Subject: Welding tractor for our hire fleet

We hire out welding equipment to girder shops, tank builders and shipyards, and repair it in our own workshops. We need a self-propelled submerged arc welding tractor to go with our 1250 A power sources, about 300 a year.

It carries 25 kg of wire and 6 litres of flux, travels at up to 1.5 m/min and feeds wire of 2 to 5 mm at up to 3 m/min. Coils are EN ISO 544 B450, 300 mm bore and 100 mm wide. The power source supplies 110 V DC through a 14-pin control cable. Its welding cables have M12 lugs.

Our customers weld butt joints, and fillets with the wire at 45 degrees to the plate. The seam may lie between the wheel tracks or 120 mm outside the wheels. While welding, the operator must be able to correct the wire by 60 mm sideways and 100 mm in height. One person must be able to roll the tractor back to the start without lifting it.

Some customers lay a guide strip on the plate: a tapered rib 4 mm high, 7 mm wide at its foot and 3.5 mm at its top. The wheels must follow it, and must also run on bare plate at up to 80 °C. Flux dust and mill scale are everywhere.

Set for a seam between the tracks, the tractor may be 1200 mm long and 550 mm wide. Without wire and flux it may weigh 65 kg, and it is moved by one crane hook. It must not tip on a slope of 8 degrees, however it is set and loaded. IEC 60974-5 applies.

We would like to pay about EUR 6,500 each, without the power source. Repairs are at our expense, so worn parts should come out with ordinary spanners, and bearings should be types that any dealer stocks.

**Design reasoning**

**What the load cases are**

I take 55 kg for the tractor, 25 kg of wire and 8 kg of flux: 88 kg, or 863 N. The hard cases are lopsided ones: full coil with empty hopper, the reverse, and either with the head reaching out sideways. The wire, its coil and everything that feeds it are live at arc voltage. The carriage, hopper and operator's panel must not be.

**Balancing the coil against the head**

The simplest layout puts the coil on the carriage and the head on an arm. With feeder and full hopper at about 250 N, some 355 mm from the column, that leaves 89 N m unbalanced, and the wire path changes whenever the arm swings. I put both on one boom that passes beside a column. The coil, 245 N at 312 mm, gives 76 N m the other way, and the wire path turns with the boom.

Lying along the travel direction, the boom keeps the machine narrow. Swung by 90 degrees, it puts the wire 151 mm outside the wheel nuts. That setting decides the carriage: 292 mm wide, with a track of 362 mm.

The boom is 38 x 28 mm tube. Slid fully out, the coil hangs 302 mm beyond the clamp: 74 N m on 3,800 mm³, or 19 MPa in the plain tube. Box and reel add perhaps half as much again, and the key seat and stop hole raise it further, but even three times 29 MPa is well under S235's 235. The column is 48 x 38 mm, and its bore takes the travel motor's cable down to the carriage.

**Raising the boom by hand**

A lifting screw in the column would be slow and dear for a height that is set once per job. A spring round the column does it instead. With 5 mm wire, 58 mm mean diameter and nine turns it has 3.6 N/mm, and gives about 240 to 550 N over 85 mm of lift. The empty boom, estimated at 290 N, floats in that range, and so does the boom with a full coil at 535 N. With flux as well it rests on the lower snap ring with about 65 N.

One ductile iron cross clamp holds column and boom, each in its own slit bore with an M10 bolt. A key under the boom stops it rolling while its bolt is slack.

**Corrections during the weld**

Sideways, a Tr16 x 4 screw moves the whole column 70 mm on two 20 mm rods. With some 700 N on the rods and a slope of 8 degrees it pushes about 200 N, which takes 0.35 N m in the thread. In height, a Tr14 x 3 screw moves the head 112 mm, and 250 N takes about 0.4 N m in its thread. The overhanging loads add friction on rods and shoulders, so I allow 1 to 2 N m for each screw. Both have a 66 mm handwheel at each end. Friction (8.8 degrees at 0.15) exceeds the lead angles (5.2 and 4.4 degrees), so neither needs a lock.

The head's weight acts about 160 mm ahead of its two 12 mm rods: 40 N m. With the saddle against one end bar, each rod sees 13 N m, or about 80 MPa. The rods are hardened shafting.

**Driving four wheels, and letting them go**

With the coil nearly used up and the hopper full, most of the weight sits on the front axle, so driving the rear axle alone would lose grip. A 06B chain takes the drive forward. The motor unit gives 25 N m at the axles, or 410 N at the 122 mm wheels. An 8 degree slope takes 120 N and rolling perhaps 30 N; the rest is for dragging cables. At the peak of 50 N m the chain would carry at most 1.6 kN, against a breaking load of about 9 kN.

For rolling back, a lever opens a dog clutch on the rear axle. Its 36 pointed dogs engage every 10.6 mm of travel, and a 48 N spring closes it. There is no brake: the 400:1 gearbox should hold the carriage on a slope, which is to be tested. With the clutch open the tractor would run off down 8 degrees, so the clutch must close when the lever is let go. The lever's crank therefore stops 40 degrees short of dead centre: there the spring, by then at 60 N, turns it back with 0.7 N m, against about 0.3 N m of friction. Past dead centre it would stay open. Whether the dogs engage at walking pace is to be tested. If the gearbox doesn't hold, the motor needs a brake within its present length, as the chain slider's bolt stands 5 mm behind it.

Axles run in 6003 bearings. These slide on their journals, as a tight seat would need a puller, and the wheel nuts clamp them through 26 mm spacers. Half the tractor on one wheel, 34 mm outside its bearing, gives 15 N m and 30 MPa in the 17 mm journal. The rubber tyres have a groove 5 mm deep, 8 mm wide at the tread and 4 mm at its floor, for the guide strip.

**Pushing stiff wire**

Two driven grooved rolls face two plain pressure rollers. One spring loads both arms. On 4 mm wire it is compressed 10.6 mm at 37.6 N/mm: 400 N, which the arms turn into 520 N at each roller. In a 40 degree groove with friction of 0.15, the two rolls push about 450 N. That needs 8.6 N m of the unit's 15, so the wire slips before the motor stalls. Each wire size has its own rolls and tip.

**1250 A in, and nowhere else**

Current enters at an M12 bolt on a copper clamp and runs down a brass torch bar of 257 mm². Over the 110 mm to the tip that is at least 28 µΩ and 44 W, as thread and spanner flats narrow the bar near its end. Flux falls round the tip from a shroud, held on a glass-filled PPS collar because of the heat.

Laminate separates the gearbox from the boom and from the hopper: 3 mm plates, with sleeved and flanged bushes round the bolts. The reel turns on an acetal spindle. Box and panel have earth studs, and the carriage is earthed through the travel cable.

**Processes for 300 a year**

The carriage is sand-cast aluminium, with walls of 6.5 mm and draft inside and out, milled from six sides. A welded shell of 3 mm steel weighs 23.6 kg/m² against 17.5, and would warp where the bores must line up. The cross clamp and flux shroud are cast too.

Hopper, box and brackets are laser-cut and folded, because drawing dies for a hopper wouldn't pay at this volume. The two reel halves are the exception: drawing gives them their dished form. Arms, saddle and roll bracket are milled; shafts and bushes are turned.

The price also settles the speed control. It works from the travel motor's armature voltage, without an encoder.

**Bought parts and wiring**

Gear motors, bearings, chain, sprockets, handwheels, switches and displays are bought. One board carries both motor drives, each with a current limit and its own fuse. The sockets have 14, 5, 7 and 4 pins, so no plug fits another's. Cables are tied at the boom, with slack for swing and lift.

**Building it and mending it**

The column slide and drive go into the carriage from below and from the sides. Column, spring and clamp follow, then the boom with its head slide. The feeder is built on the bench and bolted on. Box, reel and mast come last.

For service, the bottom cover comes off with four screws, and the chain opens at its connecting link. Rolls change behind a cover with two thumb screws. Torch bar and tip have spanner flats.

**Check against the brief**

- Wire and flux: flux is met, as the hopper holds about 7.1 litres below its flare. The reel takes the coil's bore and width, but B450 allows 450 mm outside, against the reel's 424, and such a coil would strike the hood with the boom at its lowest. How large are yours?
- Travel 1.5 m/min and feed 3 m/min: not shown. Rated motor speeds give 1.51 and 3.07 m/min, but tyres flattened by 1 mm bring travel down to 1.49. It needs a slightly lower reduction, and both are to be tested under load.
- 1250 A: not shown. The bar carries 4.9 A/mm², and about 6 at the tip's thread; heating at full duty is to be worked out and tested.
- 110 V, 14-pin cable, M12 lugs: met.
- Corrections: met for butt joints, 70 and 112 mm. In a fillet at 45 degrees the head already stands at its lowest, so the correction in height is missed there. The tilt joint must move from the boom to between lift and feeder, so that the 112 mm stay upright, and fillets need a longer torch bar and flux hose, so that the head works in mid-slide; all are to be worked out, without adding to the tractor's length.
- Seam outside the wheels: met, 151 mm with column and boom in the middle of their slides.
- Fillets at 45 degrees: reached only with the hopper on the uphill side, and missed for thin wire: an estimated 46 mm stand between tip and plate, where some ten diameters are usual. The longer torch bar must mend that. Leaned the other way, the tip reaches the plate up to about 30 degrees, and the tractor must be turned round. May your customers do that?
- Rolling back by hand: the clutch frees the wheels, but its lever sits low behind the carriage and must be held all the way. Whether one person can do that while pushing is to be tested.
- Guide strip: it fits the groove with 1 mm to spare in depth and 0.5 mm a side. As loaded rubber flattens, following it is to be tested, and so are the tyres on plate at 80 °C.
- Size: met in width, 500 mm with the column at its worst end. In length it is 1090 mm with the torch upright, but with the torch fully tilted away from the carriage it takes up the whole 1200 mm, with no real margin, so the tail guide must be shortened.
- Mass: 55 to 59 kg by estimate, to be weighed. One lifting eye on the column takes the hook: even the full 863 N would put only 9 MPa on the column's 8 mm pin.
- Slope: estimated to stand at 10 degrees in every setting of boom and column, to be tested. A raised or tilted head is still to be worked out.
- Flux dust and mill scale: not shown. The slide table leaves a 4 mm gap over the deck's opening, and lift screw and rods lie open. Wipers and sealed bearings must be added.
- IEC 60974-5: to be tested.
- Ordinary spanners: met for wheels, axle bearings (with a hex key), drive rolls, wire guides and tip; missed for the feeder's bearings, which are held by a pin and clips, for sprockets and dog clutch, held by driven pins, and for pressed-in bushes. For these, may your workshops use pliers, a drift and a press?
- Stock bearings: met, 6003, 6201 and 626.
- Price: not costed, which must be done before release. Folded sheet, bought drives and the missing encoder serve it.

Two weak spots of my own stay open. With the boom at its lowest, the live reel passes 8 mm above the hood, and an estimated 5 mm when a full coil bends the boom. Contact would send welding current through the carriage's earth wire, so a 2 mm laminate cover is glued on the hood and reaches out over its rear and side edges. The hood's screws are countersunk, as cap heads on washers would stand 7.6 mm high, and are reached through holes in the cover. That leaves 6 mm, or 3 mm with a full coil, so whether a full reel still turns free is to be tested. If not, the lower snap ring must sit higher. With the torch tilted more than about 25 degrees away from the carriage, flux no longer runs down the hose and must be laid by hand until a higher hopper is worked out.

The model that follows doesn't yet have the moved tilt joint, the longer torch bar and flux hose for fillets, the shorter tail guide, the lower travel reduction, nor the wipers and sealed bearings. They must be in it before it is released.

design.py (build123d, millimetres) builds the pieces and their assembly, and ends with product, the parts list, where each made piece names the folder of its shop programs. Its other words: bodies: what moves as one, the first standing still; joins: how the copies of a body hold; joints: a tree, each at 0 in the pose drawn; stops: copies that meet at the end of a range; loops: pins that close a linkage; couples: gears, screws, belts and cables; followers: pushed along until they touch; rolls: how it runs on the floor; springs: their two ends; cables: drawn only; order: each copy with the way it comes from, and how far; show: about six seconds of the product at work; along: threaded on before the wire is fixed; bends: pressed aside as the other moves; carries: the load of its use; yearly: how many are made in a year; spec: the ratings, loads, sizes and flows of such a product; drives: what moves each axis; tools: tool points with their payload. Part 1 of 5:

FILE: design.py
"""Submerged arc welding tractor MZ-1250: carriage, sprung column, boom, wire feeder, torch, flux hopper, reel and control box."""

import math
from functools import cache

from build123d import *


X, Y, Z = Vector(1, 0, 0), Vector(0, 1, 0), Vector(0, 0, 1)
CUT, KEEP = Mode.SUBTRACT, Mode.INTERSECT
SIDES = (-1, 1)
PITCH = {3: 0.5, 4: 0.7, 5: 0.8, 6: 1, 8: 1.25, 10: 1.5, 12: 1.75, 14: 2, 16: 2}  # ISO 261 coarse
CLEAR = {3: 3.4, 4: 4.5, 5: 5.5, 6: 6.6, 8: 9, 10: 11, 12: 13.5}  # ISO 273 medium
FINE = 1.5  # pitch of the M20 and M40 threads
RUN, PRESS = 0.05, 0.04  # off a shaft that runs, on a shaft that is pressed
HARD_PRESS = 0.08  # on a bush that holds a torque, and on the ridges of a grooved pin
BACKLASH = 0.15

# Carriage
BODY_X, BODY_Z = (-196, 278), 19
BODY_W = 292  # wide enough to stand with the loaded boom swung across
DECK_Z, HOOD_Z, HOOD_X = 108, 158, 94
WALL, DRAFT_OUT, DRAFT_IN = 6.5, 1, 1.5
SEAT_Y = BODY_W / 2 - 1.5  # spot faces under the flanges
END_SEAT = 1.5  # spot faces in the end walls, below their lower edge
COVER_T, COVER_SCREW_X, COVER_SCREW_Z = 2, (-39, 119), 25
HANDLE_D, HANDLE_Y, HANDLE_Z, HANDLE_RISE, HANDLE_LEAN = 12, 45, 62, 41, 21
HANDLE_REACH, HANDLE_WASHER = {"front": 30, "rear": 61}, (17, 3)
WHEEL_D, WHEEL_W, HUB_D, WHEEL_Y = 122, 26, 84, BODY_W / 2 + 22
HUB_RECESS, HUB_HOLE_D, HUB_HOLE_R = 10, 15, 28
AXLE_X, AXLE_Z = (-137, 215), WHEEL_D / 2  # 37 pitches of the chain apart
AXLE_D, BEARING_Y, WHEEL_SEAT_D, AXLE_END = 22, SEAT_Y - 2.5, 15, WHEEL_Y + 43
AXLE_FLOAT = 0.2  # between each bearing and the floor of its seat
FLANGE_D, FLANGE_T, FLANGE_PILOT, FLANGE_SCREW_R = 62, 6, 42, 25.5
TRIPOD = (30, 150, 270)  # the three screws of each flange

# Travel drive and clutch
TRAVEL_MODULE, PINION_TEETH, GEAR_TEETH, GEAR_W, GEAR_Y = 2, 20, 38, 16, -94
MOTOR_X, MOTOR_SCREW_X, MOTOR_SCREW_Y = 167, 29, (-20, 40)
PINION_Z = AXLE_Z + math.sqrt((TRAVEL_MODULE * (PINION_TEETH + GEAR_TEETH) / 2) ** 2 - (AXLE_X[1] - MOTOR_X) ** 2)
MOTOR_OFFSET, MOTOR_FACE_Y, MOTOR_BOX, MOTOR_BOLTS = 10, -52, 64, 25
PAD_Z, BRACKET_T = 149, 6
HOOD_PLUG_X, HOOD_PLUG_D = 180, 8
GEAR_SEAT_D, SLEEVE_BODY_D, DOG_PIN_Y = 20, 32, -30
DOGS, DOG_D, DOG_BORE, DOG_H, DOG_ROOF, DOG_GAP = 36, 64, 50, 3.5, 0.8, 5.3  # pointed face teeth, and the angle between two of them
DOG_Y = GEAR_Y + GEAR_W + 1  # the roots of the gear's dogs
CHAIN_Y, CHAIN_PITCH, CHAIN_W, CHAIN_H, CHAIN_GAP = 107, 9.525, 13.5, 8.2, 5.7  # ISO 606 06B-1, from the rear axle to the front one
SPROCKET_TEETH, SPROCKET_D, SPROCKET_HUB, SPROCKET_L, TOOTH_W = 20, 64.3, 46, 28, 5.3
CHAIN_R, SPROCKET_Y = CHAIN_PITCH / 2 / math.sin(math.pi / SPROCKET_TEETH), CHAIN_Y + TOOTH_W / 2 - SPROCKET_L
SLIDER_D, SLIDER_W, SLIDER_DROP, SLIDER_REACH = 28, 16, 8, 22  # how far it presses a new chain's upper strand down, and how far it can
SLIDER_TOP = AXLE_Z + CHAIN_R + (CHAIN_H + SLIDER_D) / 2
SHIFTER_Y, SHIFTER_Z, SHIFTER_D = 12, 75, 20
CRANK_R, CRANK_START, CLUTCH_SWING = 18, 30, 20  # the crank pin stops 40 degrees short of dead centre, so that the spring closes the clutch when the lever is let go
CRANK_Y = SHIFTER_Y + CRANK_R * math.sin(math.radians(CRANK_START))
SLEEVE_RIM_Y = CRANK_Y + 2.6
SHIFTER_BUSH = (-24, 12)  # from its seat in the end wall
LEVER_LEAN, LEVER_L = 20, 73

# Column slide
ROD_X, ROD_D, ROD_FLANGE_D, ROD_FLANGE_T, ROD_SCREW_R = 78, 20, 42, 5, 16
ROD_BOSS_D, ROD_BOSS_T = 23, 7
CROSS_TRAVEL, CROSS_D, CROSS_LEAD = 70, 16, 4
BLOCK, POST_X, POST_W, POST_Y = (190, 70, 34), 33, 24, 20
TABLE_Z, TABLE, PLATE = 112, (154, 180, 10), (157, 180, 6)
TABLE_SCREW_Y = 10
HANDWHEEL_D, HANDWHEEL_L, HANDWHEEL_PIN, JOURNAL_D, END_PLAY = 66, 41, 8.5, 10, 0.2

# Column and boom
SOCKET_Z = TABLE_Z + TABLE[2] + PLATE[2]
SOCKET_FLANGE, SOCKET_D, SOCKET_H, SOCKET_SCREW, SOCKET_PIN_Z = (122, 10), 64, 71, 35, 42
COLUMN_D, COLUMN_BORE, COLUMN_TOP, CAP_T, CAP_THREAD = 48, 38, 550, 4, 40
CABLE_HOLE_Z, CABLE_HOLE_TURN = 518, 55
CUP_D, CUP_BORE, CUP_H, CUP_FLOOR = 68, 64, 9, 3
CLAMP_Z, CLAMP_D, CLAMP_BOSS_D, CLAMP_L = (343, 446), 60, 50, 122
CLAMP_BOLT = (-38, 364)  # y and z of the bolt that locks the column
BOOM_BOLT_Y, LUG_W, SLIT = 78, 26, 2
LIFT_RANGE, RING_WIRE, RING_GROOVE, GROOVE_W = (-28, 57), 2.5, 45.5, 2.8  # round wire snap rings DIN 7993 A 48
RING_SEAT = 1.1
RING_Z = (CLAMP_Z[0] - CUP_FLOOR + LIFT_RANGE[0] - RING_SEAT, CLAMP_Z[1] + LIFT_RANGE[1] + RING_WIRE / 2)
BOOM_Y, BOOM_Z, BOOM_D, BOOM_BORE, BOOM_X = 45, 417, 38, 28, (-162, 285)
BOOM_RANGE = (-49, 51)
BOOM_KEY, BOOM_KEY_SEAT, BOOM_KEYWAY = (56, 8, 5), 3.1, BOOM_D / 2 + 2.1  # DIN 6885-3, under the boom
BOOM_STOP_X = CLAMP_L / 2 - BOOM_RANGE[0] + 8.5 / 2  # an M5 screw's head

# Wire mast
MAST_COLLAR_L, MAST_D, MAST_ASIDE, MAST_SOCKET, MAST_WALL = 29, 14, 34, 14, 10  # the mast stands beside the boom, clear of the tilt bolts
MAST_COLLAR_X = -CLAMP_L / 2 - BOOM_RANGE[1] - MAST_COLLAR_L / 2
MAST_X, MAST_KNEE_Z, MAST_JOINT_Z, MAST_TOP = -78, (489, 502), 707, 918
GUIDE_D, GUIDE_L, GUIDE_PINS, GUIDE_SLOT, GUIDE_TURN = 25, 83, (9, 42, 66), 12, -35  # the lowest pin holds it on the mast

# Head tilt and head lift
TILT_D, TILT_T, TILT_SLEEVE, TILT_BOLT_R, TILT_PIN, TILT = 80, 10, 21, 32, 11, 45
BACK_X, BACK_T, BACK_W, BACK_Z = BOOM_X[0] - TILT_T, 10, 72, (315, 519)
BAR_T, BAR_DEPTH, BAR_SCREW_Y = 12, 24, 13
LIFT_X, LIFT_D, LIFT_LEAD, LIFT_ROD_Y, LIFT_ROD_D = BACK_X - BACK_T - 12, 14, 3, 24, 12
LIFT_BUSH, SADDLE_BUSH = (13, 16, 1.5), (14, 15)  # body, flange and its thickness; diameter and length
SADDLE_Z, SADDLE_L, SADDLE_FRONT, SADDLE_BOSS = 397, 68, 15, 18
HEAD_RANGE = (BACK_Z[0] + BAR_T - SADDLE_Z + SADDLE_L / 2, BACK_Z[1] - BAR_T - SADDLE_Z - SADDLE_L / 2)
STUB_L, STUB_D, STUB_FLANGE, STUB_T, STUB_FLAT, INSULATOR_T = 56, 39, 80, 8, 60, 3
STUB_BORE, SPIGOT_L, CREEPAGE, BUSH_HOLE = 24, 3, 3, 9
STUB_BOLTS = [(a * 13, b * 28) for a in SIDES for b in SIDES]

# Wire feeder: x and z from its output shaft
GEARBOX_W, GEARBOX_Y, GEARBOX_Z = 108, (5, 66), (-52, 91)
FEED = Vector(LIFT_X - SADDLE_FRONT - STUB_L - INSULATOR_T - GEARBOX_W / 2, 0, 383)
FEED_MOTOR, FEED_MOTOR_D, EAR_Z, EAR, EAR_W = (15, 40), 67, 103, (-72, 42), 66
EAR_BOLTS = [(EAR[0], EAR[1] + s * 24) for s in SIDES]
FACE_T, FACE_BORE, FACE_RECESS, RING_H = 13, 80, 94, 8
FACE_SCREWS = [(a * 45, z) for a in SIDES for z in (-42, 82)]
FACE_HOLES = [(50, z) for z in (-20, 45)]
SWIVEL_BOLT_R, SWIVEL_PIN_R = 33, 54
BASE_Y, FLOOR_Y, RIM_Y, BOSS_Y = GEARBOX_Y[1] + FACE_T, 88, 100, 118
WIRE_X, WIRE_Y = -45, 103
FEED_MODULE, FEED_TEETH, FEED_GEAR_W, FEED_SHAFT_D = 1.5, 27, 8, 14
DRIVE_TEETH_W, DRIVE_HUB_D = 7, 30
ROLL_D, ROLL_W, ROLL_X, ROLL_BORE, ROLL_PIN_R = 40, 12, -26, 15, 12
ROLL_Z = math.sqrt((FEED_MODULE * FEED_TEETH) ** 2 - ROLL_X**2)
FEED_GEAR_Y = WIRE_Y - ROLL_W / 2 - FEED_GEAR_W
COVER_Y, COVER_H, LOBE_D = WIRE_Y + ROLL_W / 2 + 0.3, 12, 44
IDLER_D, IDLER_W = 32, 10  # bearing 6201
IDLER_X = ROLL_X - (ROLL_D + IDLER_D) / 2
PIVOT, PIVOT_D, ARM_Y, ARM_PAD = (-85, 67), 10, (109, 116), 2
ROD_AT, ROD_EYE_Z, ROD_SEAT_Z, TAIL_D = -132, 35, -54, 26
BOSS_Z, BOSS_W, NOSE_X, NOSE_W = (63, 79), 37, (-113, -77), 29
STRAIGHTENER_X, STRAIGHTENER_TRAVEL = -66, 12  # bearing 626, backed off 9.5 from the wire
THRUST_D, THRUST_L, THRUST_THREAD = 20, 9, 11.5  # the bush in the nose that takes the straightener's 400 to 800 N
GUARD_SCREWS = [(20, s * 41) for s in SIDES]
KNOB_D, KNOB_L, KNOB_Z, KNOB_SEAT = 32, 64, -84, 24

# Torch: heights above the floor
TORCH = Vector(FEED.X + WIRE_X, WIRE_Y, 0)
TORCH_D, TORCH_BORE, TORCH_Z, TIP_L = 20, 8.5, (55, FEED.Z - BOSS_Z[0]), 48
TORCH_NUT_Z, SLEEVE_Z, SLEEVE_D, SLEEVE_GROOVE = (290, FEED.Z - BOSS_Z[1]), 208, 24, 22.6
CURRENT_Z, CURRENT_H, CURRENT_L, CURRENT_TURN = 165, 40, 72, 18
CURRENT_SCREWS, CURRENT_BOLT, SENSE_SCREW = [(23, 8), (23, 32)], (52, 19), (35, 34)
SHROUD_Z, SHROUD_D, SHROUD_L, SHROUD_SEAT = 33, 39, 105, 32
BRANCH_Z, BRANCH_LEAN, BRANCH_TURN, BRANCH_L, FLUX_SLEEVE_L = 10, 28, -10, 82, 62
SLEEVE_FLOOR = 4  # the hose slides in the sleeve as torch and hopper are set
HOSE_D, HOSE_BORE = 33, 25
POINTER_Z, POINTER_TURN, POINTER_R, POINTER_AT, LASER_AT = 232, -52, 90, -18, 45
POINTER_ENDS, POINTER_SLEEVE = (36, 327), (155, 205)

# Hopper: inside sizes, from the top of its neck
HOPPER_W, HOPPER_DEPTH, HOPPER_H, TAPER_H, HOPPER_BACK, THROAT = 202, 158, 183, 108, 25, 24
FLARE_OUT, FLARE_UP, HOPPER_T, HOPPER_LEAN = 30, 33, 1.2, 9
NECK = Vector(-387, -22, 336)
NECK_D, NECK_L, NECK_SPIGOT, SHUTTER_Z, SHUTTER_T, SHUTTER_PIVOT, SHUTTER_OPEN = 34, 50, 18, -21, 1.5, (27, -7), 172
HOLDER_X, HOLDER_Z, HOLDER_W, HOLDER_KNOB_X, HOPPER_SHAFT_D = -384, 535, 30, -409, 20
HOPPER_LUG, HOPPER_LUG_T, STIFFENER_T = 22, 4, 3  # its hole stands so far behind the hopper
LEAN_SCREW_R, HOPPER_FLAT = 18, (-11, 28)  # along the shaft from that hole
LEAN_BACK, HOPPER_SWING = 12, 20  # how far the hopper is set back on its lever, and swung each way in its holder

# Reel
REEL = Vector(312, -61, 406)
REEL_D, REEL_T, REEL_HALF, REEL_HUB, COIL_SEAT, REEL_TURN = 424, 1.5, 52.5, 29, 300, 53  # for an EN ISO 544 B450 coil, 300 bore and 100 wide
SPOKE_W, WINDOW_R, SPINDLE_D, REEL_SLOT_R = 30, 182, 50, 199
REEL_PIN_R, SPACER_D, SPACER_WALL = 31, 55, 2
BOOM_CLAMP_X, BOOM_CLAMP_W, BOOM_CLAMP_BOLT = 164, 54, (11, -42)
CHANNEL_X, CHANNEL_T, CHANNEL_DROP, CHANNEL_SCREW_X = (219, 473), 3, 50, (232, 272)
TAIL_X, TAIL_Z, TAIL_SCREWS = 570, 411, [(446, 418), (462, 394)]
POST_D, POST_COLLAR, POST_END = 20, 8, -58

# Control box
BOX_X, BOX_Y, BOX_Z, BOX_T = (156, 455), (100, 230), (254, 479), 1.5
PANEL_Y, PANEL_T = 222, 2
MOUNT_X, MOUNT_Z, MOUNT_KNOB_X = (166, 290), (355, 477), 251
BOX_STUD_Z, BOX_STUD_D, BOX_STUD_NECK = (381.5, 452.5), 16, 13
EARTH_AT, PANEL_EARTH_AT = (200, 275), (240, 316)
PANEL_SCREWS = [(x, z) for x in (BOX_X[0] + 12, BOX_X[1] - 12) for z in (279, 454)]
DISPLAYS, DISPLAY = [(390 - 86 * k, 449) for k in range(3)], (80, 31)
DIALS = [(397 - 61 * k, 392) for k in range(3)]
TICKS, TICK_R, TICK_W, TICK_DEPTH = range(-45, 226, 45), (17, 22), 1, 0.5
STOP_BUTTON, SMALL_BUTTONS = (207, 392), [(413, 336), (348, 336)]
BUTTONS = [(x, 284) for x in (414, 366, 310, 261)]
TOGGLES = [(276, 340), (207, 340), (207, 284)]
LAMPS = [(394, 344), (394, 324), *[(329, 354 - 13 * k) for k in range(4)]]
SOCKETS = [(170, 432), (170, 304), (182, 367), (138, 385)]  # y and z in the side wall: control cable, remote, travel and pointer, feeder
FLANGE_SCREWS = [(y, z + s * 18) for y, z in SOCKETS[:2] for s in SIDES]
FUSE_AT = (135, 290)
TIE_AT, TIE_D = (-76, 118, 432), 16  # the tie is drawn tight into the cables' sheaths
BOARD_AT, BOARD, STANDOFF = (335, 350), (200, 140, 1.6), 12
BOARD_HOLES = [(a * 94, b * 64) for a in (-1, 0, 1) for b in (-1, 0, 1) if a or b]
BOARD_PLUGS = {"supply": (88, 50), "fuse": (88, 33), "stop": (88, 16), "feeder": (88, -14), "travel": (88, -43), "remote": (20, 61),
               "displays": (-72, 61), "dials": (-48, 61), "lamps": (-22, 61), "buttons": (-70, -61), "toggles": (-44, -61), "pointer": (-20, -61), "tacho": (14, -61), "meters": (27, -61),
               "interlock": (35, 61)}


# ---------------------------------------------------------------- sketches and features


def polar(r, angle, centre=(0, 0)):
    return centre[0] + r * math.cos(math.radians(angle)), centre[1] + r * math.sin(math.radians(angle))


def tan(angle):
    return math.tan(math.radians(angle))


def corner_angle(a, b, opposite):
    """The angle between sides a and b of a triangle."""
    return math.degrees(math.acos((a**2 + b**2 - opposite**2) / (2 * a * b)))


def at(point, z=Z, x=None):
    """A place: origin at point, own z along z."""
    z = Vector(z)
    return Location(Plane(point, x_dir=x or (Y if abs(z.normalized().X) > 0.9 else X - z.normalized() * z.normalized().X), z_dir=z))


def rounded(points, radii, closed=False):
    """Lines through the points, with an arc of the given radius at each corner."""
    points, edges, ends = [Vector(p) for p in points], [], []
    for k, (p, r) in enumerate(zip(points, radii)):
        if not r:
            ends.append((p, p))
            continue
        u, v = (points[k - 1] - p).normalized(), (points[(k + 1) % len(points)] - p).normalized()
        half = math.acos(u.dot(v)) / 2
        ends.append((p + u * r / math.tan(half), p + v * r / math.tan(half)))
        edges.append(Edge.make_three_point_arc(ends[-1][0], p + (u + v).normalized() * (r / math.sin(half) - r), ends[-1][1]))
    edges += [Edge.make_line(a[1], b[0]) for a, b in zip(ends, ends[1:] + ends[: int(closed)]) if (a[1] - b[0]).length > 1e-6]
    return Wire(edges)


def outline(*corners):
    """A sketch through corners (x, y) or (x, y, radius)."""
    if sum(a[0] * b[1] - b[0] * a[1] for a, b in zip(corners, corners[1:] + corners[:1])) < 0:
        corners = corners[::-1]
    face = Face(rounded([c[:2] for c in corners], [c[2] if len(c) > 2 else 0 for c in corners], True))
    return face if face.normal_at().Z > 0 else -face


def rect(x0, x1, y0, y1, r=0):
    return outline((x0, y0, r), (x1, y0, r), (x1, y1, r), (x0, y1, r))


def disc(d, centre=(0, 0)):
    return Face(Wire.make_circle(d / 2, Plane((*centre, 0))))


def link(a, b, w):
    """A slot or bar of width w between two centres."""
    turn = math.degrees(math.atan2(b[1] - a[1], b[0] - a[0]))
    return rect(-w / 2, math.dist(a, b) + w / 2, -w / 2, w / 2, w / 2).moved(Location((*a, 0), (0, 0, turn)))


def arc_slot(r, start, end, w):
    mid = (start + end) / 2
    flanks = [Edge.make_three_point_arc(*(polar(r + s * w / 2, a) for a in (start, mid, end))) for s in SIDES]
    caps = [Edge.make_three_point_arc(polar(r - w / 2, a), polar(w / 2, a + s * 90, polar(r, a)), polar(r + w / 2, a)) for s, a in zip(SIDES, (start, end))]
    return Face(Wire(flanks + caps))


def belt(*circles):
    """A sketch laid anticlockwise round circles (x, y, radius); a negative radius is a hollow."""
    lines = []
    for (x0, y0, r0), (x1, y1, r1) in zip(circles, circles[1:] + circles[:1]):
        out = math.degrees(math.atan2(y1 - y0, x1 - x0) - math.acos((r0 - r1) / math.hypot(x1 - x0, y1 - y0)))
        lines.append(Edge.make_line(polar(r0, out, (x0, y0)), polar(r1, out, (x1, y1))))
    return Face(Wire(lines + [Edge.make_tangent_arc(a @ 1, a % 1, b @ 0) for a, b in zip(lines, lines[1:] + lines[:1])]))


def hexagon(across):
    return outline(*[polar(across / math.sqrt(3), 60 * k) for k in range(6)])


def blend(r, *faces):
    """Sketches joined into one, with radius r in the corners where they meet."""
    whole = faces[0].fuse(*faces[1:]).clean().faces()[0]
    edges = whole.outer_wire().order_edges()
    points = [e @ t for e in edges for t in (0, 0.5)]
    anticlockwise = math.copysign(1, sum(a.cross(b).Z for a, b in zip(points, points[1:] + points[:1])))
    hollow = [a @ 1 for a, b in zip(edges, edges[1:] + edges[:1]) if (a % 1).cross(b % 0).Z * anticlockwise < -0.05]
    return whole.fillet_2d(r, [v for v in whole.vertices() if any((Vector(v) - p).length < 1e-4 for p in hollow)])


def strip(t, *corners):
    """The section of a bent sheet: its middle line through corners (x, y) or (x, y, middle radius)."""
    points, flanks = [Vector(*c[:2]) for c in corners], []
    ways = [(b - a).normalized() for a, b in zip(points, points[1:])]
    for s in SIDES:
        flanks.append([])
        for p, c, u, v in zip(points, corners, ways[:1] + ways, ways + ways[-1:]):
            q = p + Z.cross(u + v) * (s * t / 2 / (1 + u.dot(v)))
            flanks[-1].append((q.X, q.Y, c[2] - s * math.copysign(t / 2, u.cross(v).Z) if len(c) > 2 else 0))
    return outline(*flanks[0], *flanks[1][::-1])


def involute(module, teeth):
    """A 20 degree spur gear with a tooth on +x."""
    pitch = module * teeth / 2
    base, root, tip = pitch * math.cos(math.radians(20)), pitch - 1.25 * module, pitch + module
    roll = lambda r: math.tan(math.acos(base / r)) - math.acos(base / r)
    half = lambda r: math.degrees((math.pi * module - 2 * BACKLASH) / 4 / pitch + roll(pitch) - roll(max(r, base)))
    foot = root + 0.3 * module
    radii, edges = [foot + (tip - foot) * k / 6 for k in range(7)], []
    heel = half(foot) + math.degrees(0.22 * module / root)
    for k in range(teeth):
        a = 360 * k / teeth
        for s in SIDES:
            edges.append(Edge.make_spline([Vector(*polar(r, a + s * half(r))) for r in radii]))
            edges.append(Edge.make_line(polar(root, a + s * heel), polar(foot, a + s * half(foot))))
        edges.append(Edge.make_three_point_arc(*(polar(tip, a + s * half(tip)) for s in (-1, 0, 1))))
        edges.append(Edge.make_three_point_arc(polar(root, a + heel), polar(root, a + 180 / teeth), polar(root, a + 360 / teeth - heel)))
    return Face(Wire(edges))


def slab(sketch, axis, start, end, mode=Mode.ADD):
    """Extrudes a sketch along x (drawn in y, z), y (drawn in x, z) or z (drawn in x, y)."""
    plane, way = {"x": (Plane.YZ, X), "y": (Plane.XZ, Y), "z": (Plane.XY, Z)}[axis]
    extrude([f.moved(Location(way * start) * plane.location) for f in sketch.faces()], amount=end - start, dir=way, mode=mode)


def block(x0, x1, y0, y1, z0, z1, mode=Mode.ADD):
    slab(rect(x0, x1, y0, y1), "z", z0, z1, mode)


def turned(*corners, edge=0.5, place=Location(), mode=Mode.ADD):
    """Revolves corners (diameter, z) about z. Square outside corners get a lead-in chamfer; a third number is a corner's radius."""
    points = [Vector(c[0] / 2, c[1]) for c in corners]
    way, broken = math.copysign(1, sum(a.cross(b).Z for a, b in zip(points, points[1:] + points[:1]))), []
    for k, (p, c) in enumerate(zip(points, corners)):
        u, v = points[k - 1] - p, points[(k + 1) % len(points)] - p
        size = min(edge, math.floor(min(u.length, v.length) * 4 + 1e-6) / 10)
        if len(c) == 2 and p.X and size and abs(u.dot(v)) < 1e-6 and v.cross(u).Z * way > 0:
            broken += [tuple(p + w.normalized() * size)[:2] for w in (u, v)]
        else:
            broken.append((p.X, p.Y, *c[2:]))
    revolve(outline(*broken).moved(place * Plane.XZ.location), Axis(place), mode=mode)


def ring(outer, bore, start, end, **how):
    turned((bore, start), (outer, start), (outer, end), (bore, end), **how)


def steps(start, *lengths):
    """Corners of a stepped diameter from z = start: (diameter, z at which it ends), ..."""
    corners = []
    for d, end in lengths:
        corners += [(d, start), (d, end)]
        start = end
    return corners


def shaft(start, *lengths, **how):
    turned((0, start), *steps(start, *lengths), (0, lengths[-1][1]), **how)


def hole(d, start, way, depth):
    ring(d, 0, 0, depth, edge=0, place=at(start, way), mode=CUT)


def seat(d, start, way, depth):
    """A reamed or bored hole with a lead-in."""
    turned((0, 0), (d + 0.8, 0), (d, 0.4), (d, depth), (0, depth), edge=0, place=at(start, way), mode=CUT)


def blind(d, start, way, depth):
    turned((0, 0), (d, 0), (d, depth), (0, depth + d / 2 / tan(59)), edge=0, place=at(start, way), mode=CUT)


def tapped(d, start, way, depth, pitch=None):
    """A blind thread over its tap drill."""
    pitch = pitch or PITCH[d]
    hole(d, start, way, depth)
    blind(round(d - pitch + 0.01, 1), start, way, depth + 2 * pitch)


def counterbored(d, start, way, depth):
    """For an ISO 4762 screw, whose head lies 0.5 under the face."""
    hole(CLEAR[d], start, way, depth)
    hole({5: 10, 6: 11, 8: 15}[d], start, way, d + 0.5)


def panel(plane, t, sketch):
    extrude([f.moved(plane.location) for f in sketch.faces()], amount=t, dir=plane.z_dir)


def fold(plane, middle, outward, width, angle, t, r):
    """Bends the panel on plane at an edge, up if the angle is positive. Gives the next panel's plane, with y away from the bend."""
    out = plane.x_dir * outward[0] + plane.y_dir * outward[1]
    edge = Plane(plane.from_local_coords(middle), x_dir=out.cross(plane.z_dir), z_dir=plane.z_dir)
    axis = Axis(edge.origin + edge.z_dir * (t + r if angle > 0 else -r), edge.x_dir * math.copysign(1, angle))
    revolve(rect(-width / 2, width / 2, 0, t).moved(edge.location * Plane.XZ.location), axis, abs(angle))
    return Plane(Vertex(*edge.origin).rotate(axis, abs(angle)).center(), x_dir=edge.x_dir, z_dir=edge.z_dir.rotate(Axis((0, 0, 0), edge.x_dir), angle))


def bent_rod(d, points, r):
    path = rounded(points, [0, *[r] * (len(points) - 2), 0])
    start, heading = Vector(points[0]), Vector(points[1]) - Vector(points[0])
    sweep(disc(d).moved(at(start, heading)), path)


def trapezoid_groove(d, lead, start, end, inside=False):
    """Cuts an ISO 2904 thread. Its groove passes +x at each whole lead from z = 0; a nut's lies half a lead on."""
    mean, way = d / 2 - lead / 4, 1 if inside else -1
    radii = (mean - way * (lead / 4 + 0.3), mean + way * (lead / 4 + 0.25))
    half = lambda r: lead / 4 + RUN * inside - way * (r - mean) * tan(15)
    section = outline(*[(r, -half(r)) for r in radii], *[(r, half(r)) for r in radii[::-1]]).moved(Plane.XZ.location)
    turn = Solid.sweep(section, Wire([Edge.make_helix(lead, lead, mean)]), is_frenet=True)
    add([turn.moved(Location((0, 0, lead * (k + inside / 2)))) for k in range(math.floor(start / lead) - 1, math.ceil(end / lead) + 1)], mode=CUT)


def lobed(d, lobes, notch, depth):
    """The sketch of a grip with round notches in its rim."""
    return disc(d).cut(*[disc(notch, polar(d / 2 + notch / 2 - depth, 360 * (k + 0.5) / lobes)) for k in range(lobes)])


# ---------------------------------------------------------------- carriage

END_X = (BODY_X[0] + END_SEAT, BODY_X[1] - END_SEAT)
WINDOW = (POST_X + POST_W / 2 + 3, POST_Y + CROSS_TRAVEL / 2)  # half sizes of the opening in the deck, whose ends stop the slide
MOTOR_PAD = (MOTOR_X - 42, MOTOR_X + 42, MOTOR_FACE_Y - 4, MOTOR_SCREW_Y[1] + 18)


def wall_at(z):
    """How far the body's inner face lies inside its lower outer edge at height z."""
    return WALL + (z - BODY_Z) * tan(DRAFT_IN)


def hull(wall, draft, bottom):
    """The body's outside, or with a wall its inside, drafted from the lower edge."""
    lean = lambda z: wall + (z - BODY_Z) * tan(draft)
    deck, hood, r = DECK_Z - wall, HOOD_Z - wall, 15 - wall
    with BuildPart() as p:
        slab(outline((BODY_X[0] + lean(bottom), bottom), (BODY_X[1] - lean(bottom), bottom), (BODY_X[1] - lean(hood), hood, r), (HOOD_X + wall + 2, hood, r),
                     (HOOD_X + wall, deck, 10 + wall), (BODY_X[0] + lean(deck), deck, r)), "y", -BODY_W, BODY_W)
        slab(outline(*[(s * (BODY_W / 2 - lean(z)), z) for s, z in ((-1, bottom), (1, bottom), (1, 200), (-1, 200))]), "x", -300, 300, KEEP)
        flanks = [f for f in p.faces() if abs(f.normal_at().Y) > 0.9]
        fillet([e for f in flanks for e in f.edges() if e.center().Z > bottom + 1], 11 - wall)
    return p.part


def spot_faced(spot, d, start, way, lead_in=0):
    """The room of a hole through the body's wall, under its spot face."""
    turned((0, -3), (spot, -3), (spot, 0), *([(d + 2 * lead_in, 0)] if lead_in else []), (d, lead_in), (d, 10), (0, 10), edge=0, place=at(start, way))


def motor_pad(stock=0):
    with BuildPart() as p:
        extrude(rect(*MOTOR_PAD, 8).moved(Location((0, 0, HOOD_Z - 3))), amount=HOOD_Z - 3 - PAD_Z + stock, dir=-Z, taper=5)
    return p.part


BUSH_D, SHIFTER_SEAT = 20, 26
FLANK_SEATS = [  # x, spot face, bore, screw, screw circle's radius
    *((x, FLANGE_D + 1, FLANGE_PILOT, 5, FLANGE_SCREW_R) for x in AXLE_X), *((s * ROD_X, ROD_FLANGE_D + 1, ROD_D, 4, ROD_SCREW_R) for s in SIDES), (0, 27, BUSH_D, None, None)]


def make_body():
    with BuildPart() as cuts:
        slab(rect(-WINDOW[0], WINDOW[0], -WINDOW[1], WINDOW[1], 6.5), "z", DECK_Z - 10, DECK_Z + 1)
        for s in SIDES:
            for x, spot, bore, screw, r in FLANK_SEATS:
                spot_faced(spot, bore, (x, s * SEAT_Y, AXLE_Z), -Y * s, 0.4)
                for u, w in [polar(r, a, (x, AXLE_Z)) for a in TRIPOD if screw]:
                    ring(screw, 0, 0, 10, edge=0, place=at((u, s * SEAT_Y, w), -Y * s))
            for x in COVER_SCREW_X:
                ring(CLEAR[4], 0, 0, 10, edge=0, place=at((x, s * BODY_W / 2, COVER_SCREW_Z), -Y * s))
            for y in MOTOR_SCREW_Y:
                turned((0, 0), (13.5, 0), (CLEAR[6], (13.5 - CLEAR[6]) / 2), (CLEAR[6], 10), (0, 10), edge=0, place=at((MOTOR_X + s * MOTOR_SCREW_X, y, HOOD_Z), -Z))  # ISO 10642 M6
            for x, out in zip(END_X, SIDES):
                spot_faced(HANDLE_WASHER[0] + 1, CLEAR[6], (x, s * HANDLE_Y, HANDLE_Z), -X * out)
        ring(HOOD_PLUG_D, 0, 0, 10, edge=0, place=at((HOOD_PLUG_X, 0, HOOD_Z), -Z))
        spot_faced(31, SHIFTER_SEAT, (END_X[1], SHIFTER_Y, SHIFTER_Z), -X, 0.4)
    with BuildPart() as p:
        add(hull(0, DRAFT_OUT, BODY_Z))
        add(hull(WALL, DRAFT_IN, BODY_Z - 1), mode=CUT)
        add(motor_pad())
        add(cuts.part, mode=CUT)
    return p.part


def make_hood_cover():
    """Keeps the live reel off the carriage. The hood's screws are reached through its holes, where the reel's rim can't follow."""
    screws = [disc(14, (MOTOR_X + s * MOTOR_SCREW_X, y)) for s in SIDES for y in MOTOR_SCREW_Y]
    with BuildPart() as p:
        slab(rect(HOOD_X + 18, BODY_X[1] - 2, 2 - BODY_W / 2, BODY_W / 2 - 2, 11).cut(*screws, disc(13, (HOOD_PLUG_X, 0))), "z", 0, 2)
    return p.part


TAB_RISE, CLINCH_HOLE = 14, 5.4
TAB_Y = BODY_W / 2 - wall_at(BODY_Z + COVER_T + TAB_RISE) - COVER_T  # the tabs' inner face


def make_bottom_cover():
    """Four tabs with self-clinching nuts stand inside the side walls."""
    t, tab, rise, edge = COVER_T, 30, TAB_RISE, TAB_Y - COVER_T
    with BuildPart() as p:
        flat = Plane((0, 0, BODY_Z - t))
        notches = [rect(x - tab / 2 - 3, x + tab / 2 + 3, s * (edge - 2), s * BODY_W) for x in COVER_SCREW_X for s in SIDES]
        panel(flat, t, rect(BODY_X[0] + 1, BODY_X[1] - 1, 1 - BODY_W / 2, BODY_W / 2 - 1, 10).cut(*notches))
        for x in COVER_SCREW_X:
            for s in SIDES:
                panel(flat, t, rect(x - tab / 2, x + tab / 2, s * (edge - 2), s * edge))
                panel(fold(flat, (x, s * edge), (0, s), tab, 90, t, t), t, outline((-tab / 2, 0), (tab / 2, 0), (tab / 2, rise, 4), (-tab / 2, rise, 4)))
                hole(CLINCH_HOLE, (x, s * BODY_W / 2, COVER_SCREW_Z), -Y * s, 12)
    return p.part


HANDLE_BEND, HANDLE_THREAD = 16, 13


def handle_path(end):
    reach = HANDLE_REACH[end]
    half = [(0, HANDLE_Y, 0), (reach, HANDLE_Y, 0), (reach + HANDLE_LEAN, HANDLE_Y, HANDLE_RISE)]
    return half + [(x, -y, z) for x, y, z in half[::-1]]


def handle(end):
    with BuildPart() as p:
        bent_rod(HANDLE_D, handle_path(end), HANDLE_BEND)
        for s in SIDES:
            tapped(6, (0, s * HANDLE_Y, 0), X, HANDLE_THREAD)
    return p.part


def make_front_handle():
    return handle("front")


def make_rear_handle():
    return handle("rear")


def make_axle_flange():
    """H7 seat for a 6003 bearing, 35 x 10, whose outer ring can slide in it."""
    floor = BEARING_Y + 10 + AXLE_FLOAT - SEAT_Y
    with BuildPart() as p:
        turned(*steps(-6, (FLANGE_PILOT - RUN, 0), (FLANGE_D, FLANGE_T), (40, floor + 3)), *steps(floor + 3, (29, floor), (35, -6)))
        for a in TRIPOD:
            hole(CLEAR[5], (*polar(FLANGE_SCREW_R, a), 0), Z, FLANGE_T)
    return p.part


HUB_FACE, HUB_SHOULDER = WHEEL_Y + WHEEL_W, WHEEL_Y + HUB_RECESS
KEY_Y, KEY_L, KEY_FLOOR, KEY_TOP = HUB_SHOULDER + 8, 12, WHEEL_SEAT_D / 2 - 3, WHEEL_SEAT_D / 2 + 2.3  # DIN 6885 key 5 x 5 x 12


def axle_end(s):
    """Bearing seat, wheel seat and M10 thread."""
    return [(d, s * y) for d, y in steps(BEARING_Y, (16.99, BEARING_Y + 11), (16.8, HUB_SHOULDER - 1), (WHEEL_SEAT_D - 0.03, HUB_FACE - 1), (10, AXLE_END))] + [(0, s * AXLE_END)]


SPROCKET_PIN_Y = 92


def key_seats():
    for s in SIDES:
        slab(link((0, s * KEY_Y - KEY_L / 2 + 2.5), (0, s * KEY_Y + KEY_L / 2 - 2.5), 5), "x", KEY_FLOOR, 10, CUT)


def make_front_axle():
    with BuildPart() as p:
        turned(*axle_end(-1)[::-1], *steps(-BEARING_Y, (AXLE_D - RUN, BEARING_Y)), *axle_end(1))
        key_seats()
        hole(6, (0, -AXLE_D, SPROCKET_PIN_Y), Y, 2 * AXLE_D)
    return p.part


def make_rear_axle():
    with BuildPart() as p:
        turned(*axle_end(-1)[::-1], *steps(-BEARING_Y, (GEAR_SEAT_D - RUN, DOG_Y), (AXLE_D - RUN, BEARING_Y)), *axle_end(1))
        key_seats()
        for y in (DOG_PIN_Y, SPROCKET_PIN_Y):
            hole(6, (0, -AXLE_D, y), Y, 2 * AXLE_D)
    return p.part


def make_wheel_spacer():
    """Through it the wheel nut clamps the bearing's inner ring, which slides on the axle."""
    with BuildPart() as p:
        ring(22, 17.2, 0, HUB_SHOULDER - BEARING_Y - 10, edge=0.3)
    return p.part


def make_wheel_hub():
    with BuildPart() as p:
        turned((HUB_D - 8, 0), (HUB_D, 0), (HUB_D, WHEEL_W), (WHEEL_SEAT_D, WHEEL_W), (WHEEL_SEAT_D, HUB_RECESS), (HUB_D - 8, HUB_RECESS))
        slab(disc(HUB_D - 6) - disc(28), "z", WHEEL_W - 2, WHEEL_W, CUT)
        for k in range(6):
            hole(HUB_HOLE_D, (*polar(HUB_HOLE_R, 60 * k + 30), HUB_RECESS), Z, WHEEL_W)
        block(0, KEY_TOP, -2.5, 2.5, HUB_RECESS, WHEEL_W, CUT)  # DIN 6885 keyway
    return p.part


def make_tyre():
    with BuildPart() as p:
        turned((HUB_D, 0.5), (HUB_D - 1, 0), (WHEEL_D, 0, 2), (WHEEL_D, WHEEL_W, 2), (HUB_D - 1, WHEEL_W), (HUB_D, WHEEL_W - 0.5), edge=0)
        turned((WHEEL_D + 2, 8.5), (WHEEL_D - 10, 11), (WHEEL_D - 10, WHEEL_W - 11), (WHEEL_D + 2, WHEEL_W - 8.5), edge=0, mode=CUT)  # runs on the rail
    return p.part


MOTOR_HOLES = [(a * MOTOR_BOLTS, MOTOR_OFFSET + b * MOTOR_BOLTS) for a in SIDES for b in SIDES]
THIN_NUT_T = 4
LEG_Y, LEG_W = CHAIN_Y + SLIDER_W / 2 + THIN_NUT_T, 40


def make_motor_bracket():
    """Origin on the output shaft, at the gearbox's face; the shaft comes in through a slot. The far leg carries the chain's slider."""
    t, top, half, low = BRACKET_T, PAD_Z - PINION_Z, MOTOR_SCREW_X + 10, -24
    leg, slot = LEG_W / 2, [PAD_Z - 2 * t - SLIDER_TOP + drop for drop in (0, SLIDER_REACH)]
    with BuildPart() as p:
        wall = Plane((0, -t, 0), x_dir=-X, z_dir=Y)
        panel(wall, t, outline((-half, low, 12), (half, low, 12), (half, top - 2 * t), (-half, top - 2 * t)))
        wide, reach = MOTOR_SCREW_Y[1] + 12 - MOTOR_FACE_Y - t, LEG_Y - MOTOR_FACE_Y - 2 * t
        roof, side = fold(wall, (0, top - 2 * t), (0, 1), 2 * half, 90, t, t), [(half, 0), (half, wide, 10), (leg, wide + 36, 10), (leg, reach)]
        panel(roof, t, outline(*side, *[(-x, *rest) for x, *rest in side[::-1]]))
        panel(fold(roof, (0, reach), (0, 1), LEG_W, 90, t, t), t, outline((-leg, 0), (leg, 0), (leg, slot[1] + 14, 12), (-leg, slot[1] + 14, 12)) - link((0, slot[0]), (0, slot[1]), CLEAR[8]))
        slab(disc(26) + rect(-7, 7, low, 0), "y", -t, 0, CUT)
        for x, z in MOTOR_HOLES:
            hole(CLEAR[5], (x, 0, z), -Y, t)
        for s in SIDES:
            for y in MOTOR_SCREW_Y:
                hole(6, (s * MOTOR_SCREW_X, y - MOTOR_FACE_Y, top), -Z, t)
    return p.part


def make_chain_slider():
    with BuildPart() as p:
        ring(SLIDER_D, 8.2, 0, SLIDER_W)
    return p.part


PINION_HUB = 10


def make_pinion():
    with BuildPart() as p:
        slab(involute(TRAVEL_MODULE, PINION_TEETH), "z", 0, GEAR_W)
        ring(26, 0, GEAR_W - 1, GEAR_W + PINION_HUB)
        seat(12, (0, 0, GEAR_W + PINION_HUB), -Z, GEAR_W + PINION_HUB)
        block(0, 7.8, -2, 2, 0, GEAR_W + PINION_HUB, CUT)  # DIN 6885 keyway
        hole(5, (0, 0, GEAR_W + PINION_HUB / 2), -X, 14)
    return p.part


def dog_gap():
    """The room between two dogs, about +x, from their roots at z = 0; the chamfers make their tops a roof."""
    with BuildPart() as p:
        for s in SIDES:
            side = outline((-s * 2, 0), (0, 0), (0, DOG_H - DOG_ROOF), (s * DOG_ROOF, DOG_H), (-s * 2, DOG_H))
            with BuildPart(mode=Mode.PRIVATE) as half:
                slab(side, "x", DOG_BORE / 2 - 1, DOG_D / 2 + 1)
            add(half.part.rotate(Axis.Z, s * DOG_GAP / 2))
    return p.part


def cut_dogs(place):
    gap = dog_gap()
    add([gap.moved(place * Rot(0, 0, 360 * k / DOGS)) for k in range(DOGS)], mode=CUT)


def make_axle_gear():
    """Runs loose on the rear axle; z is the carriage's y."""
    end = 0.15 - BEARING_Y
    with BuildPart() as p:
        turned(*steps(end, (22.5, end + 8), (30, GEAR_Y), (DOG_D, DOG_Y + DOG_H)), *steps(DOG_Y + DOG_H, (DOG_BORE, DOG_Y - 0.1), (GEAR_SEAT_D, end)), edge=0.3)
        slab(involute(TRAVEL_MODULE, GEAR_TEETH) - disc(GEAR_SEAT_D), "z", GEAR_Y, GEAR_Y + GEAR_W)
        cut_dogs(Location((0, 0, DOG_Y), (0, 0, 180 / DOGS)))
    return p.part


DOG_STROKE, DOG_FLANGE = 5, 8


def make_dog_sleeve():
    """Slides on the rear axle, driven by the cross pin in its slot. Its dogs drop in every 10.6 mm of travel, and their roofs lead them in."""
    root = DOG_Y + DOG_H
    with BuildPart() as p:
        turned(*steps(DOG_Y, (DOG_D, DOG_Y + DOG_FLANGE), (SLEEVE_BODY_D, SLEEVE_RIM_Y), (52, SLEEVE_RIM_Y + 6)), *steps(SLEEVE_RIM_Y + 6, (AXLE_D, root + 0.1), (DOG_BORE, DOG_Y)), edge=0.3)
        cut_dogs(at((0, 0, root), -Z))
        slab(link((0, DOG_PIN_Y - DOG_STROKE), (0, DOG_PIN_Y), 6.1), "y", -SLEEVE_BODY_D, SLEEVE_BODY_D, CUT)
    return p.part


SPRINGS = {  # wire, outer diameter, active coils, free length, fitted length
    "clutch": (2.5, 29, 8, 70, SPROCKET_Y - SLEEVE_RIM_Y - 6),  # 48 N
    "column": (5, 63, 9, 262, CLAMP_Z[0] - SOCKET_Z - SOCKET_H - 2 * CUP_FLOOR),  # 240 to 550 N: the empty boom, 290, floats 44 up, and with a full coil, 535, 24 down
    "pressure": (3, 17, 8, 58, ROD_SEAT_Z - 4 - KNOB_Z + KNOB_SEAT),  # 400 N on 4 mm wire, which the rolls then push with 450
    "brake": (2, 16, 3, 19, 15),
}


def coil(name):
    wire, outer, _, _, fitted = SPRINGS[name]
    with BuildPart() as p:
        ring(outer, outer - 2 * wire, 0, fitted, edge=0)
    return p.part


def make_clutch_spring():
    return coil("clutch")


STOP_Z, STOP_HEAD = SHIFTER_BUSH[0] + 4.5, 7  # an M4 screw under the shifter, driven through the open bottom
NOTCH_Z = STOP_Z + STOP_HEAD / 2 + 0.1


def stop_notch():
    """Lets the stop screw's head swing through the clutch's angle."""
    r = STOP_HEAD / 2 / math.sin(math.radians(CLUTCH_SWING / 2))
    corner = polar(-r, 270 + CLUTCH_SWING / 2)
    return outline(*[polar(r + out, a, corner) for out, a in ((0, 270), (14, 270), (14, 270 + CLUTCH_SWING), (0, 270 + CLUTCH_SWING))])


def make_shifter_bush():
    with BuildPart() as p:
        turned(*steps(SHIFTER_BUSH[0], (SHIFTER_SEAT - 0.2, -8), (SHIFTER_SEAT + HARD_PRESS, 0), (30, SHIFTER_BUSH[1])), (SHIFTER_D, SHIFTER_BUSH[1]), (SHIFTER_D, SHIFTER_BUSH[0]))
        slab(stop_notch(), "z", SHIFTER_BUSH[0], NOTCH_Z, CUT)
    return p.part


SHIFTER_NOSE, LEVER_Z = -34, SHIFTER_BUSH[1] + 9
CRANK_T, CRANK_BORE, CRANK_HUB = 9, 12, 22
CRANK_PLACE = Location((0, 0, SHIFTER_NOSE), (0, 0, CRANK_START - 90))
LEVER_WAY = Vector(0, *polar(1, LEVER_LEAN))


def make_shifter():
    with BuildPart() as p:
        shaft(SHIFTER_NOSE, (CRANK_BORE - RUN, SHIFTER_NOSE + CRANK_T), (SHIFTER_D - RUN, SHIFTER_BUSH[1] + 0.1), (22, SHIFTER_BUSH[1] + 19))
        ring(4, 0, -CRANK_BORE, CRANK_BORE, edge=0, place=CRANK_PLACE * at((0, 0, CRANK_T / 2), Y), mode=CUT)
        tapped(4, (0, -SHIFTER_D / 2, STOP_Z), Y, 10)
        tapped(10, Vector(0, 0, LEVER_Z - 3) + LEVER_WAY * 14, -LEVER_WAY, 17)
    return p.part


def make_clutch_crank():
    """Pinned on the shifter's nose; its pin pushes the rim of the dog sleeve."""
    with BuildPart() as p:
        slab(belt((0, 0, CRANK_HUB / 2), (CRANK_R, 0, 6)), "z", 0, CRANK_T)
        seat(CRANK_BORE, (0, 0, CRANK_T), -Z, CRANK_T)
        hole(5, (CRANK_R, 0, 0), Z, CRANK_T)
        hole(4, (0, -CRANK_HUB, CRANK_T / 2), Y, 2 * CRANK_HUB)
    return p.part


def make_clutch_lever():
    with BuildPart() as p:
        shaft(0, (10, LEVER_L - 10), (8, LEVER_L + 2))
    return p.part


def make_guide_rod():
    with BuildPart() as p:
        shaft(-SEAT_Y, (ROD_D - RUN, SEAT_Y))
        for s in SIDES:
            tapped(6, (0, 0, s * SEAT_Y), -Z * s, 14)
    return p.part


def make_rod_flange():
    with BuildPart() as p:
        turned(*steps(0, (ROD_FLANGE_D, ROD_FLANGE_T), (ROD_BOSS_D, ROD_BOSS_T)), (CLEAR[6], ROD_BOSS_T), (CLEAR[6], 0))
        for a in TRIPOD:
            hole(CLEAR[4], (*polar(ROD_SCREW_R, a), 0), Z, ROD_FLANGE_T)
    return p.part


BUSH_FLANGE = 3
CROSS_END = SEAT_Y + BUSH_FLANGE + END_PLAY


def make_screw_bush():
    with BuildPart() as p:
        turned(*steps(-9, (BUSH_D + PRESS, 0), (26, BUSH_FLANGE)), (12, BUSH_FLANGE), (12, -9))
    return p.part

CROSS_THREAD, CROSS_NUT_L = (-42, 76), 27


def wheel_holes(shoulder):
    """For the handwheels' cross pins."""
    for s in SIDES:
        hole(4, (-JOURNAL_D, 0, s * (shoulder + HANDWHEEL_PIN)), X, 2 * JOURNAL_D)


def make_cross_screw():
    with BuildPart() as p:
        shaft(-CROSS_END - 26, (JOURNAL_D - 0.02, -CROSS_END), (12 - RUN, CROSS_THREAD[0]), (CROSS_D, CROSS_THREAD[1]), (12 - RUN, CROSS_END), (JOURNAL_D - 0.02, CROSS_END + 26))
        wheel_holes(CROSS_END)
    return p.part


def make_cross_nut():
    with BuildPart() as p:
        turned(*steps(-CROSS_NUT_L, (24 + PRESS, 0), (30, 5)), (CROSS_D, 5), (CROSS_D, -CROSS_NUT_L))
    return p.part


def make_slide_block():
    """Origin on the screw's axis. Its two posts rise through the deck, and the travel cable passes between them."""
    (l, w, h), top = BLOCK, TABLE_Z - AXLE_Z
    with BuildPart() as p:
        slab(rect(-l / 2, l / 2, -w / 2, w / 2, 4), "z", -h / 2, h / 2)
        seat(24, (0, w / 2, 0), -Y, w)
        hole(5, (0, 20, h / 2), -Z, h / 2)
        for s in SIDES:
            slab(rect(s * POST_X - POST_W / 2, s * POST_X + POST_W / 2, -POST_Y, POST_Y, 4), "z", h / 2, top)
            seat(24, (s * ROD_X, w / 2, 0), -Y, w)
            for b in SIDES:
                tapped(8, (s * POST_X, b * TABLE_SCREW_Y, top), -Z, 18)
    return p.part


SOCKET_SCREWS = [(a * SOCKET_SCREW, b * SOCKET_SCREW) for a in SIDES for b in SIDES]


def make_slide_table():
    l, w, t = TABLE
    with BuildPart() as p:
        slab(rect(-l / 2, l / 2, -w / 2, w / 2, 3) - disc(30), "z", 0, t)
        for x, y in SOCKET_SCREWS:
            hole(8, (x, y, t), -Z, t)
        with Locations(*[(a * POST_X, b * TABLE_SCREW_Y, t) for a in SIDES for b in SIDES]):
            CounterSinkHole(CLEAR[8] / 2, 9, counter_sink_angle=90)  # ISO 10642 M8
    return p.part


def make_slide_plate():
    l, w, t = PLATE
    with BuildPart() as p:
        slab(rect(-l / 2, l / 2, -w / 2, w / 2, 3) - disc(30), "z", 0, t)
        for x, y in SOCKET_SCREWS:
            hole(CLEAR[8], (x, y, t), -Z, t)
    return p.part


# ---------------------------------------------------------------- column, boom and mast

SOCKET_LOCK_WAY = Vector(*polar(1, 48))


def make_column_socket():
    d, t = SOCKET_FLANGE
    with BuildPart() as p:
        turned((COLUMN_D, 0), (d, 0), (d, t), (SOCKET_D, t, 4), (SOCKET_D, SOCKET_H), (COLUMN_D, SOCKET_H), edge=1)
        for x, y in SOCKET_SCREWS:
            hole(CLEAR[8], (x, y, t), -Z, t)
        hole(8, (-SOCKET_D, 0, SOCKET_PIN_Z), X, 2 * SOCKET_D)
        hole(8, Z * SOCKET_PIN_Z, SOCKET_LOCK_WAY, SOCKET_D)
    return p.part


COLUMN_L, CAP_L = COLUMN_TOP - CAP_T - SOCKET_Z, 18
CABLE_WAY = Vector(*polar(1, CABLE_HOLE_TURN))


def make_column():
    with BuildPart() as p:
        ring(COLUMN_D - RUN, COLUMN_BORE, 0, COLUMN_L, edge=0.8)
        hole(CAP_THREAD, (0, 0, COLUMN_L), -Z, CAP_L + 2)
        for z in RING_Z:
            revolve(disc(GROOVE_W, ((RING_GROOVE + GROOVE_W) / 2, z - SOCKET_Z)).moved(Plane.XZ.location), Axis.Z, mode=CUT)
        hole(8, (-COLUMN_D, 0, SOCKET_PIN_Z), X, 2 * COLUMN_D)
        hole(12, Z * (CABLE_HOLE_Z - SOCKET_Z), CABLE_WAY, COLUMN_D)
    return p.part


def make_column_cap():
    """M16 for the lifting eye."""
    with BuildPart() as p:
        turned(*steps(-CAP_L, (CAP_THREAD, -3.5), (CAP_THREAD - 2.4, 0), (COLUMN_D - RUN, CAP_T)), (16, CAP_T), (16, -CAP_L), edge=0.8)
    return p.part


def make_spring_cup():
    with BuildPart() as p:
        turned(*steps(0, (CUP_D, CUP_H)), *steps(CUP_H, (CUP_BORE, CUP_FLOOR), (COLUMN_D + 0.3, 0)))
    return p.part


def make_column_spring():
    return coil("column")


CLAMP_ENDS = tuple(z - BOOM_Z for z in CLAMP_Z)
CLAMP_CUT_Z = -32
LUG_FACE = LUG_W / 2 - 1
BOOM_SLIT = (100, (0, BOOM_Y + 63))
BAND_CUT, BAND_X = (50, (BOOM_Y + 23, 24.5)), 22
KEYWAY_W, BOOM_KEY_FLOOR = BOOM_KEY[1] + 2 * RUN, BOOM_KEY_SEAT - BOOM_D / 2


def clamp_casting(stock=0):
    """Origin on the column's axis at the boom's height, where the mould parts."""
    low, high = CLAMP_ENDS
    with BuildPart() as p:
        lean = lambda z: CLAMP_D + 1 - 2 * abs(z) * tan(1)
        turned((0, low - stock), (lean(low - stock), low - stock), (lean(0), 0), (lean(high + stock), high + stock), (0, high + stock), edge=0)
        ring(CLAMP_BOSS_D, 0, -CLAMP_L / 2, CLAMP_L / 2, edge=0, place=at((0, BOOM_Y, 0), X))
        for way, column_lug, boom_lug in ((1, 5, LUG_W / 2), (-1, -low - 6, LUG_W / 2)):
            extrude(rect(-LUG_W / 2 - 1, LUG_W / 2 + 1, CLAMP_BOLT[0] - 12, -20, 5), amount=column_lug, dir=Z * way, taper=1.2)
            extrude(rect(-16, 16, BOOM_Y, BOOM_BOLT_Y + 13, 8), amount=boom_lug, dir=Z * way, taper=1.5)
        loft([rect(-w / 2, w / 2, 20, y, 2).moved(Location((0, 0, z))) for w, y, z in ((9, BOOM_Y + 10, -20), (7, CLAMP_D / 2 + 2, low + 2))])
    return p.part


def make_cross_clamp():
    (low, high), bolt = CLAMP_ENDS, Vector(0, CLAMP_BOLT[0], CLAMP_BOLT[1] - BOOM_Z)
    with BuildPart() as p:
        add(clamp_casting())
        seat(COLUMN_D, (0, 0, low), Z, high - low)
        seat(BOOM_D, (-CLAMP_L / 2, BOOM_Y, 0), X, CLAMP_L)
        hole(10, bolt, -X, LUG_W)
        hole(CLEAR[10], bolt - X * SLIT / 2, X, LUG_W)
        hole(18, bolt + X * LUG_FACE, X, LUG_W)
        hole(10, (0, BOOM_BOLT_Y, 0), -Z, LUG_W)
        hole(CLEAR[10], (0, BOOM_BOLT_Y, -SLIT / 2), Z, LUG_W)
        hole(18, (0, BOOM_BOLT_Y, LUG_FACE), Z, LUG_W)
        block(-SLIT / 2, SLIT / 2, -60, -20, low, CLAMP_CUT_Z, CUT)
        block(-40, 40, -60, -10, CLAMP_CUT_Z, CLAMP_CUT_Z + SLIT, CUT)
        slab(disc(*BOOM_SLIT), "z", -SLIT / 2, SLIT / 2, CUT)
        for s in SIDES:
            slab(disc(*BAND_CUT), "x", s * BAND_X - SLIT / 2, s * BAND_X + SLIT / 2, CUT)
        block(-CLAMP_L, CLAMP_L, BOOM_Y - KEYWAY_W / 2, BOOM_Y + KEYWAY_W / 2, -BOOM_KEYWAY, 0, CUT)  # the boom can't roll while its bolt is slack
    return p.part


def boom_key_seat():
    l, w, _ = BOOM_KEY
    return link((0, (w - l) / 2), (0, (l - w) / 2), w - PRESS)


def make_boom():
    """z is the carriage's x, y points up."""
    with BuildPart() as p:
        ring(BOOM_D - RUN, BOOM_BORE, *BOOM_X, edge=1)
        hole(6, (-BOOM_D, 0, BOOM_X[0] + TILT_PIN), X, 2 * BOOM_D)
        hole(5, (0, 0, BOOM_STOP_X), -Y, BOOM_D)
        slab(boom_key_seat(), "y", -BOOM_D, BOOM_KEY_FLOOR, CUT)
    return p.part


MAST_LUG = (-31, 9)  # the collar's screw, and the half height of its lugs
MAST_FOOT = 4 - MAST_SOCKET


def make_mast_collar():
    """Its x is the carriage's y, its y points up."""
    half, (lug, h) = MAST_COLLAR_L / 2, MAST_LUG
    with BuildPart() as p:
        slab(blend(5.5, disc(50), rect(lug - 7, 0, -h, h, 2), rect(0, MAST_ASIDE + MAST_D / 2 + MAST_WALL, -MAST_SOCKET, MAST_SOCKET, 3)), "z", -half, half)
        seat(BOOM_D, (0, 0, half), -Z, 2 * half)
        hole(MAST_D + 0.1, (MAST_ASIDE, MAST_FOOT, 0), Y, 40)
        hole(8, (MAST_ASIDE, 0, 0), X, 30)
        hole(6, (lug, 0, 0), -Y, h)
        hole(CLEAR[6], (lug, -SLIT / 2, 0), Y, 2 * h)
        block(-50, 0, -SLIT / 2, SLIT / 2, -half, half, CUT)
    return p.part


MAST_BEND = 17
MAST_PATH = [(0, 0, 0), (0, 0, MAST_KNEE_Z[0] - BOOM_Z - MAST_FOOT), *[(MAST_X - MAST_COLLAR_X, -MAST_ASIDE, z - BOOM_Z - MAST_FOOT) for z in (MAST_KNEE_Z[1], MAST_JOINT_Z)]]
MAST_SPIGOT, MAST_SPIGOT_D, MAST_SCREW = 24, 10, 14


def make_lower_mast():
    with BuildPart() as p:
        bent_rod(MAST_D, MAST_PATH, MAST_BEND)
        blind(MAST_SPIGOT_D + 0.2, MAST_PATH[-1], -Z, MAST_SPIGOT + 2)
        hole(CLEAR[4], Vector(MAST_PATH[-1]) - Z * MAST_SCREW, -X, MAST_D)
    return p.part


GUIDE_SOCKET = 20


def make_upper_mast():
    guide, across = MAST_TOP - GUIDE_L - MAST_JOINT_Z, Vector(*polar(1, GUIDE_TURN + 90))
    with BuildPart() as p:
        shaft(-MAST_SPIGOT, (MAST_SPIGOT_D - RUN, 0), (MAST_D, guide + GUIDE_SOCKET))
        hole(4, (-MAST_D, 0, -MAST_SCREW), X, 2 * MAST_D)
        hole(5, Z * (guide + GUIDE_PINS[0]) - across * MAST_D, across, 2 * MAST_D)
    return p.part
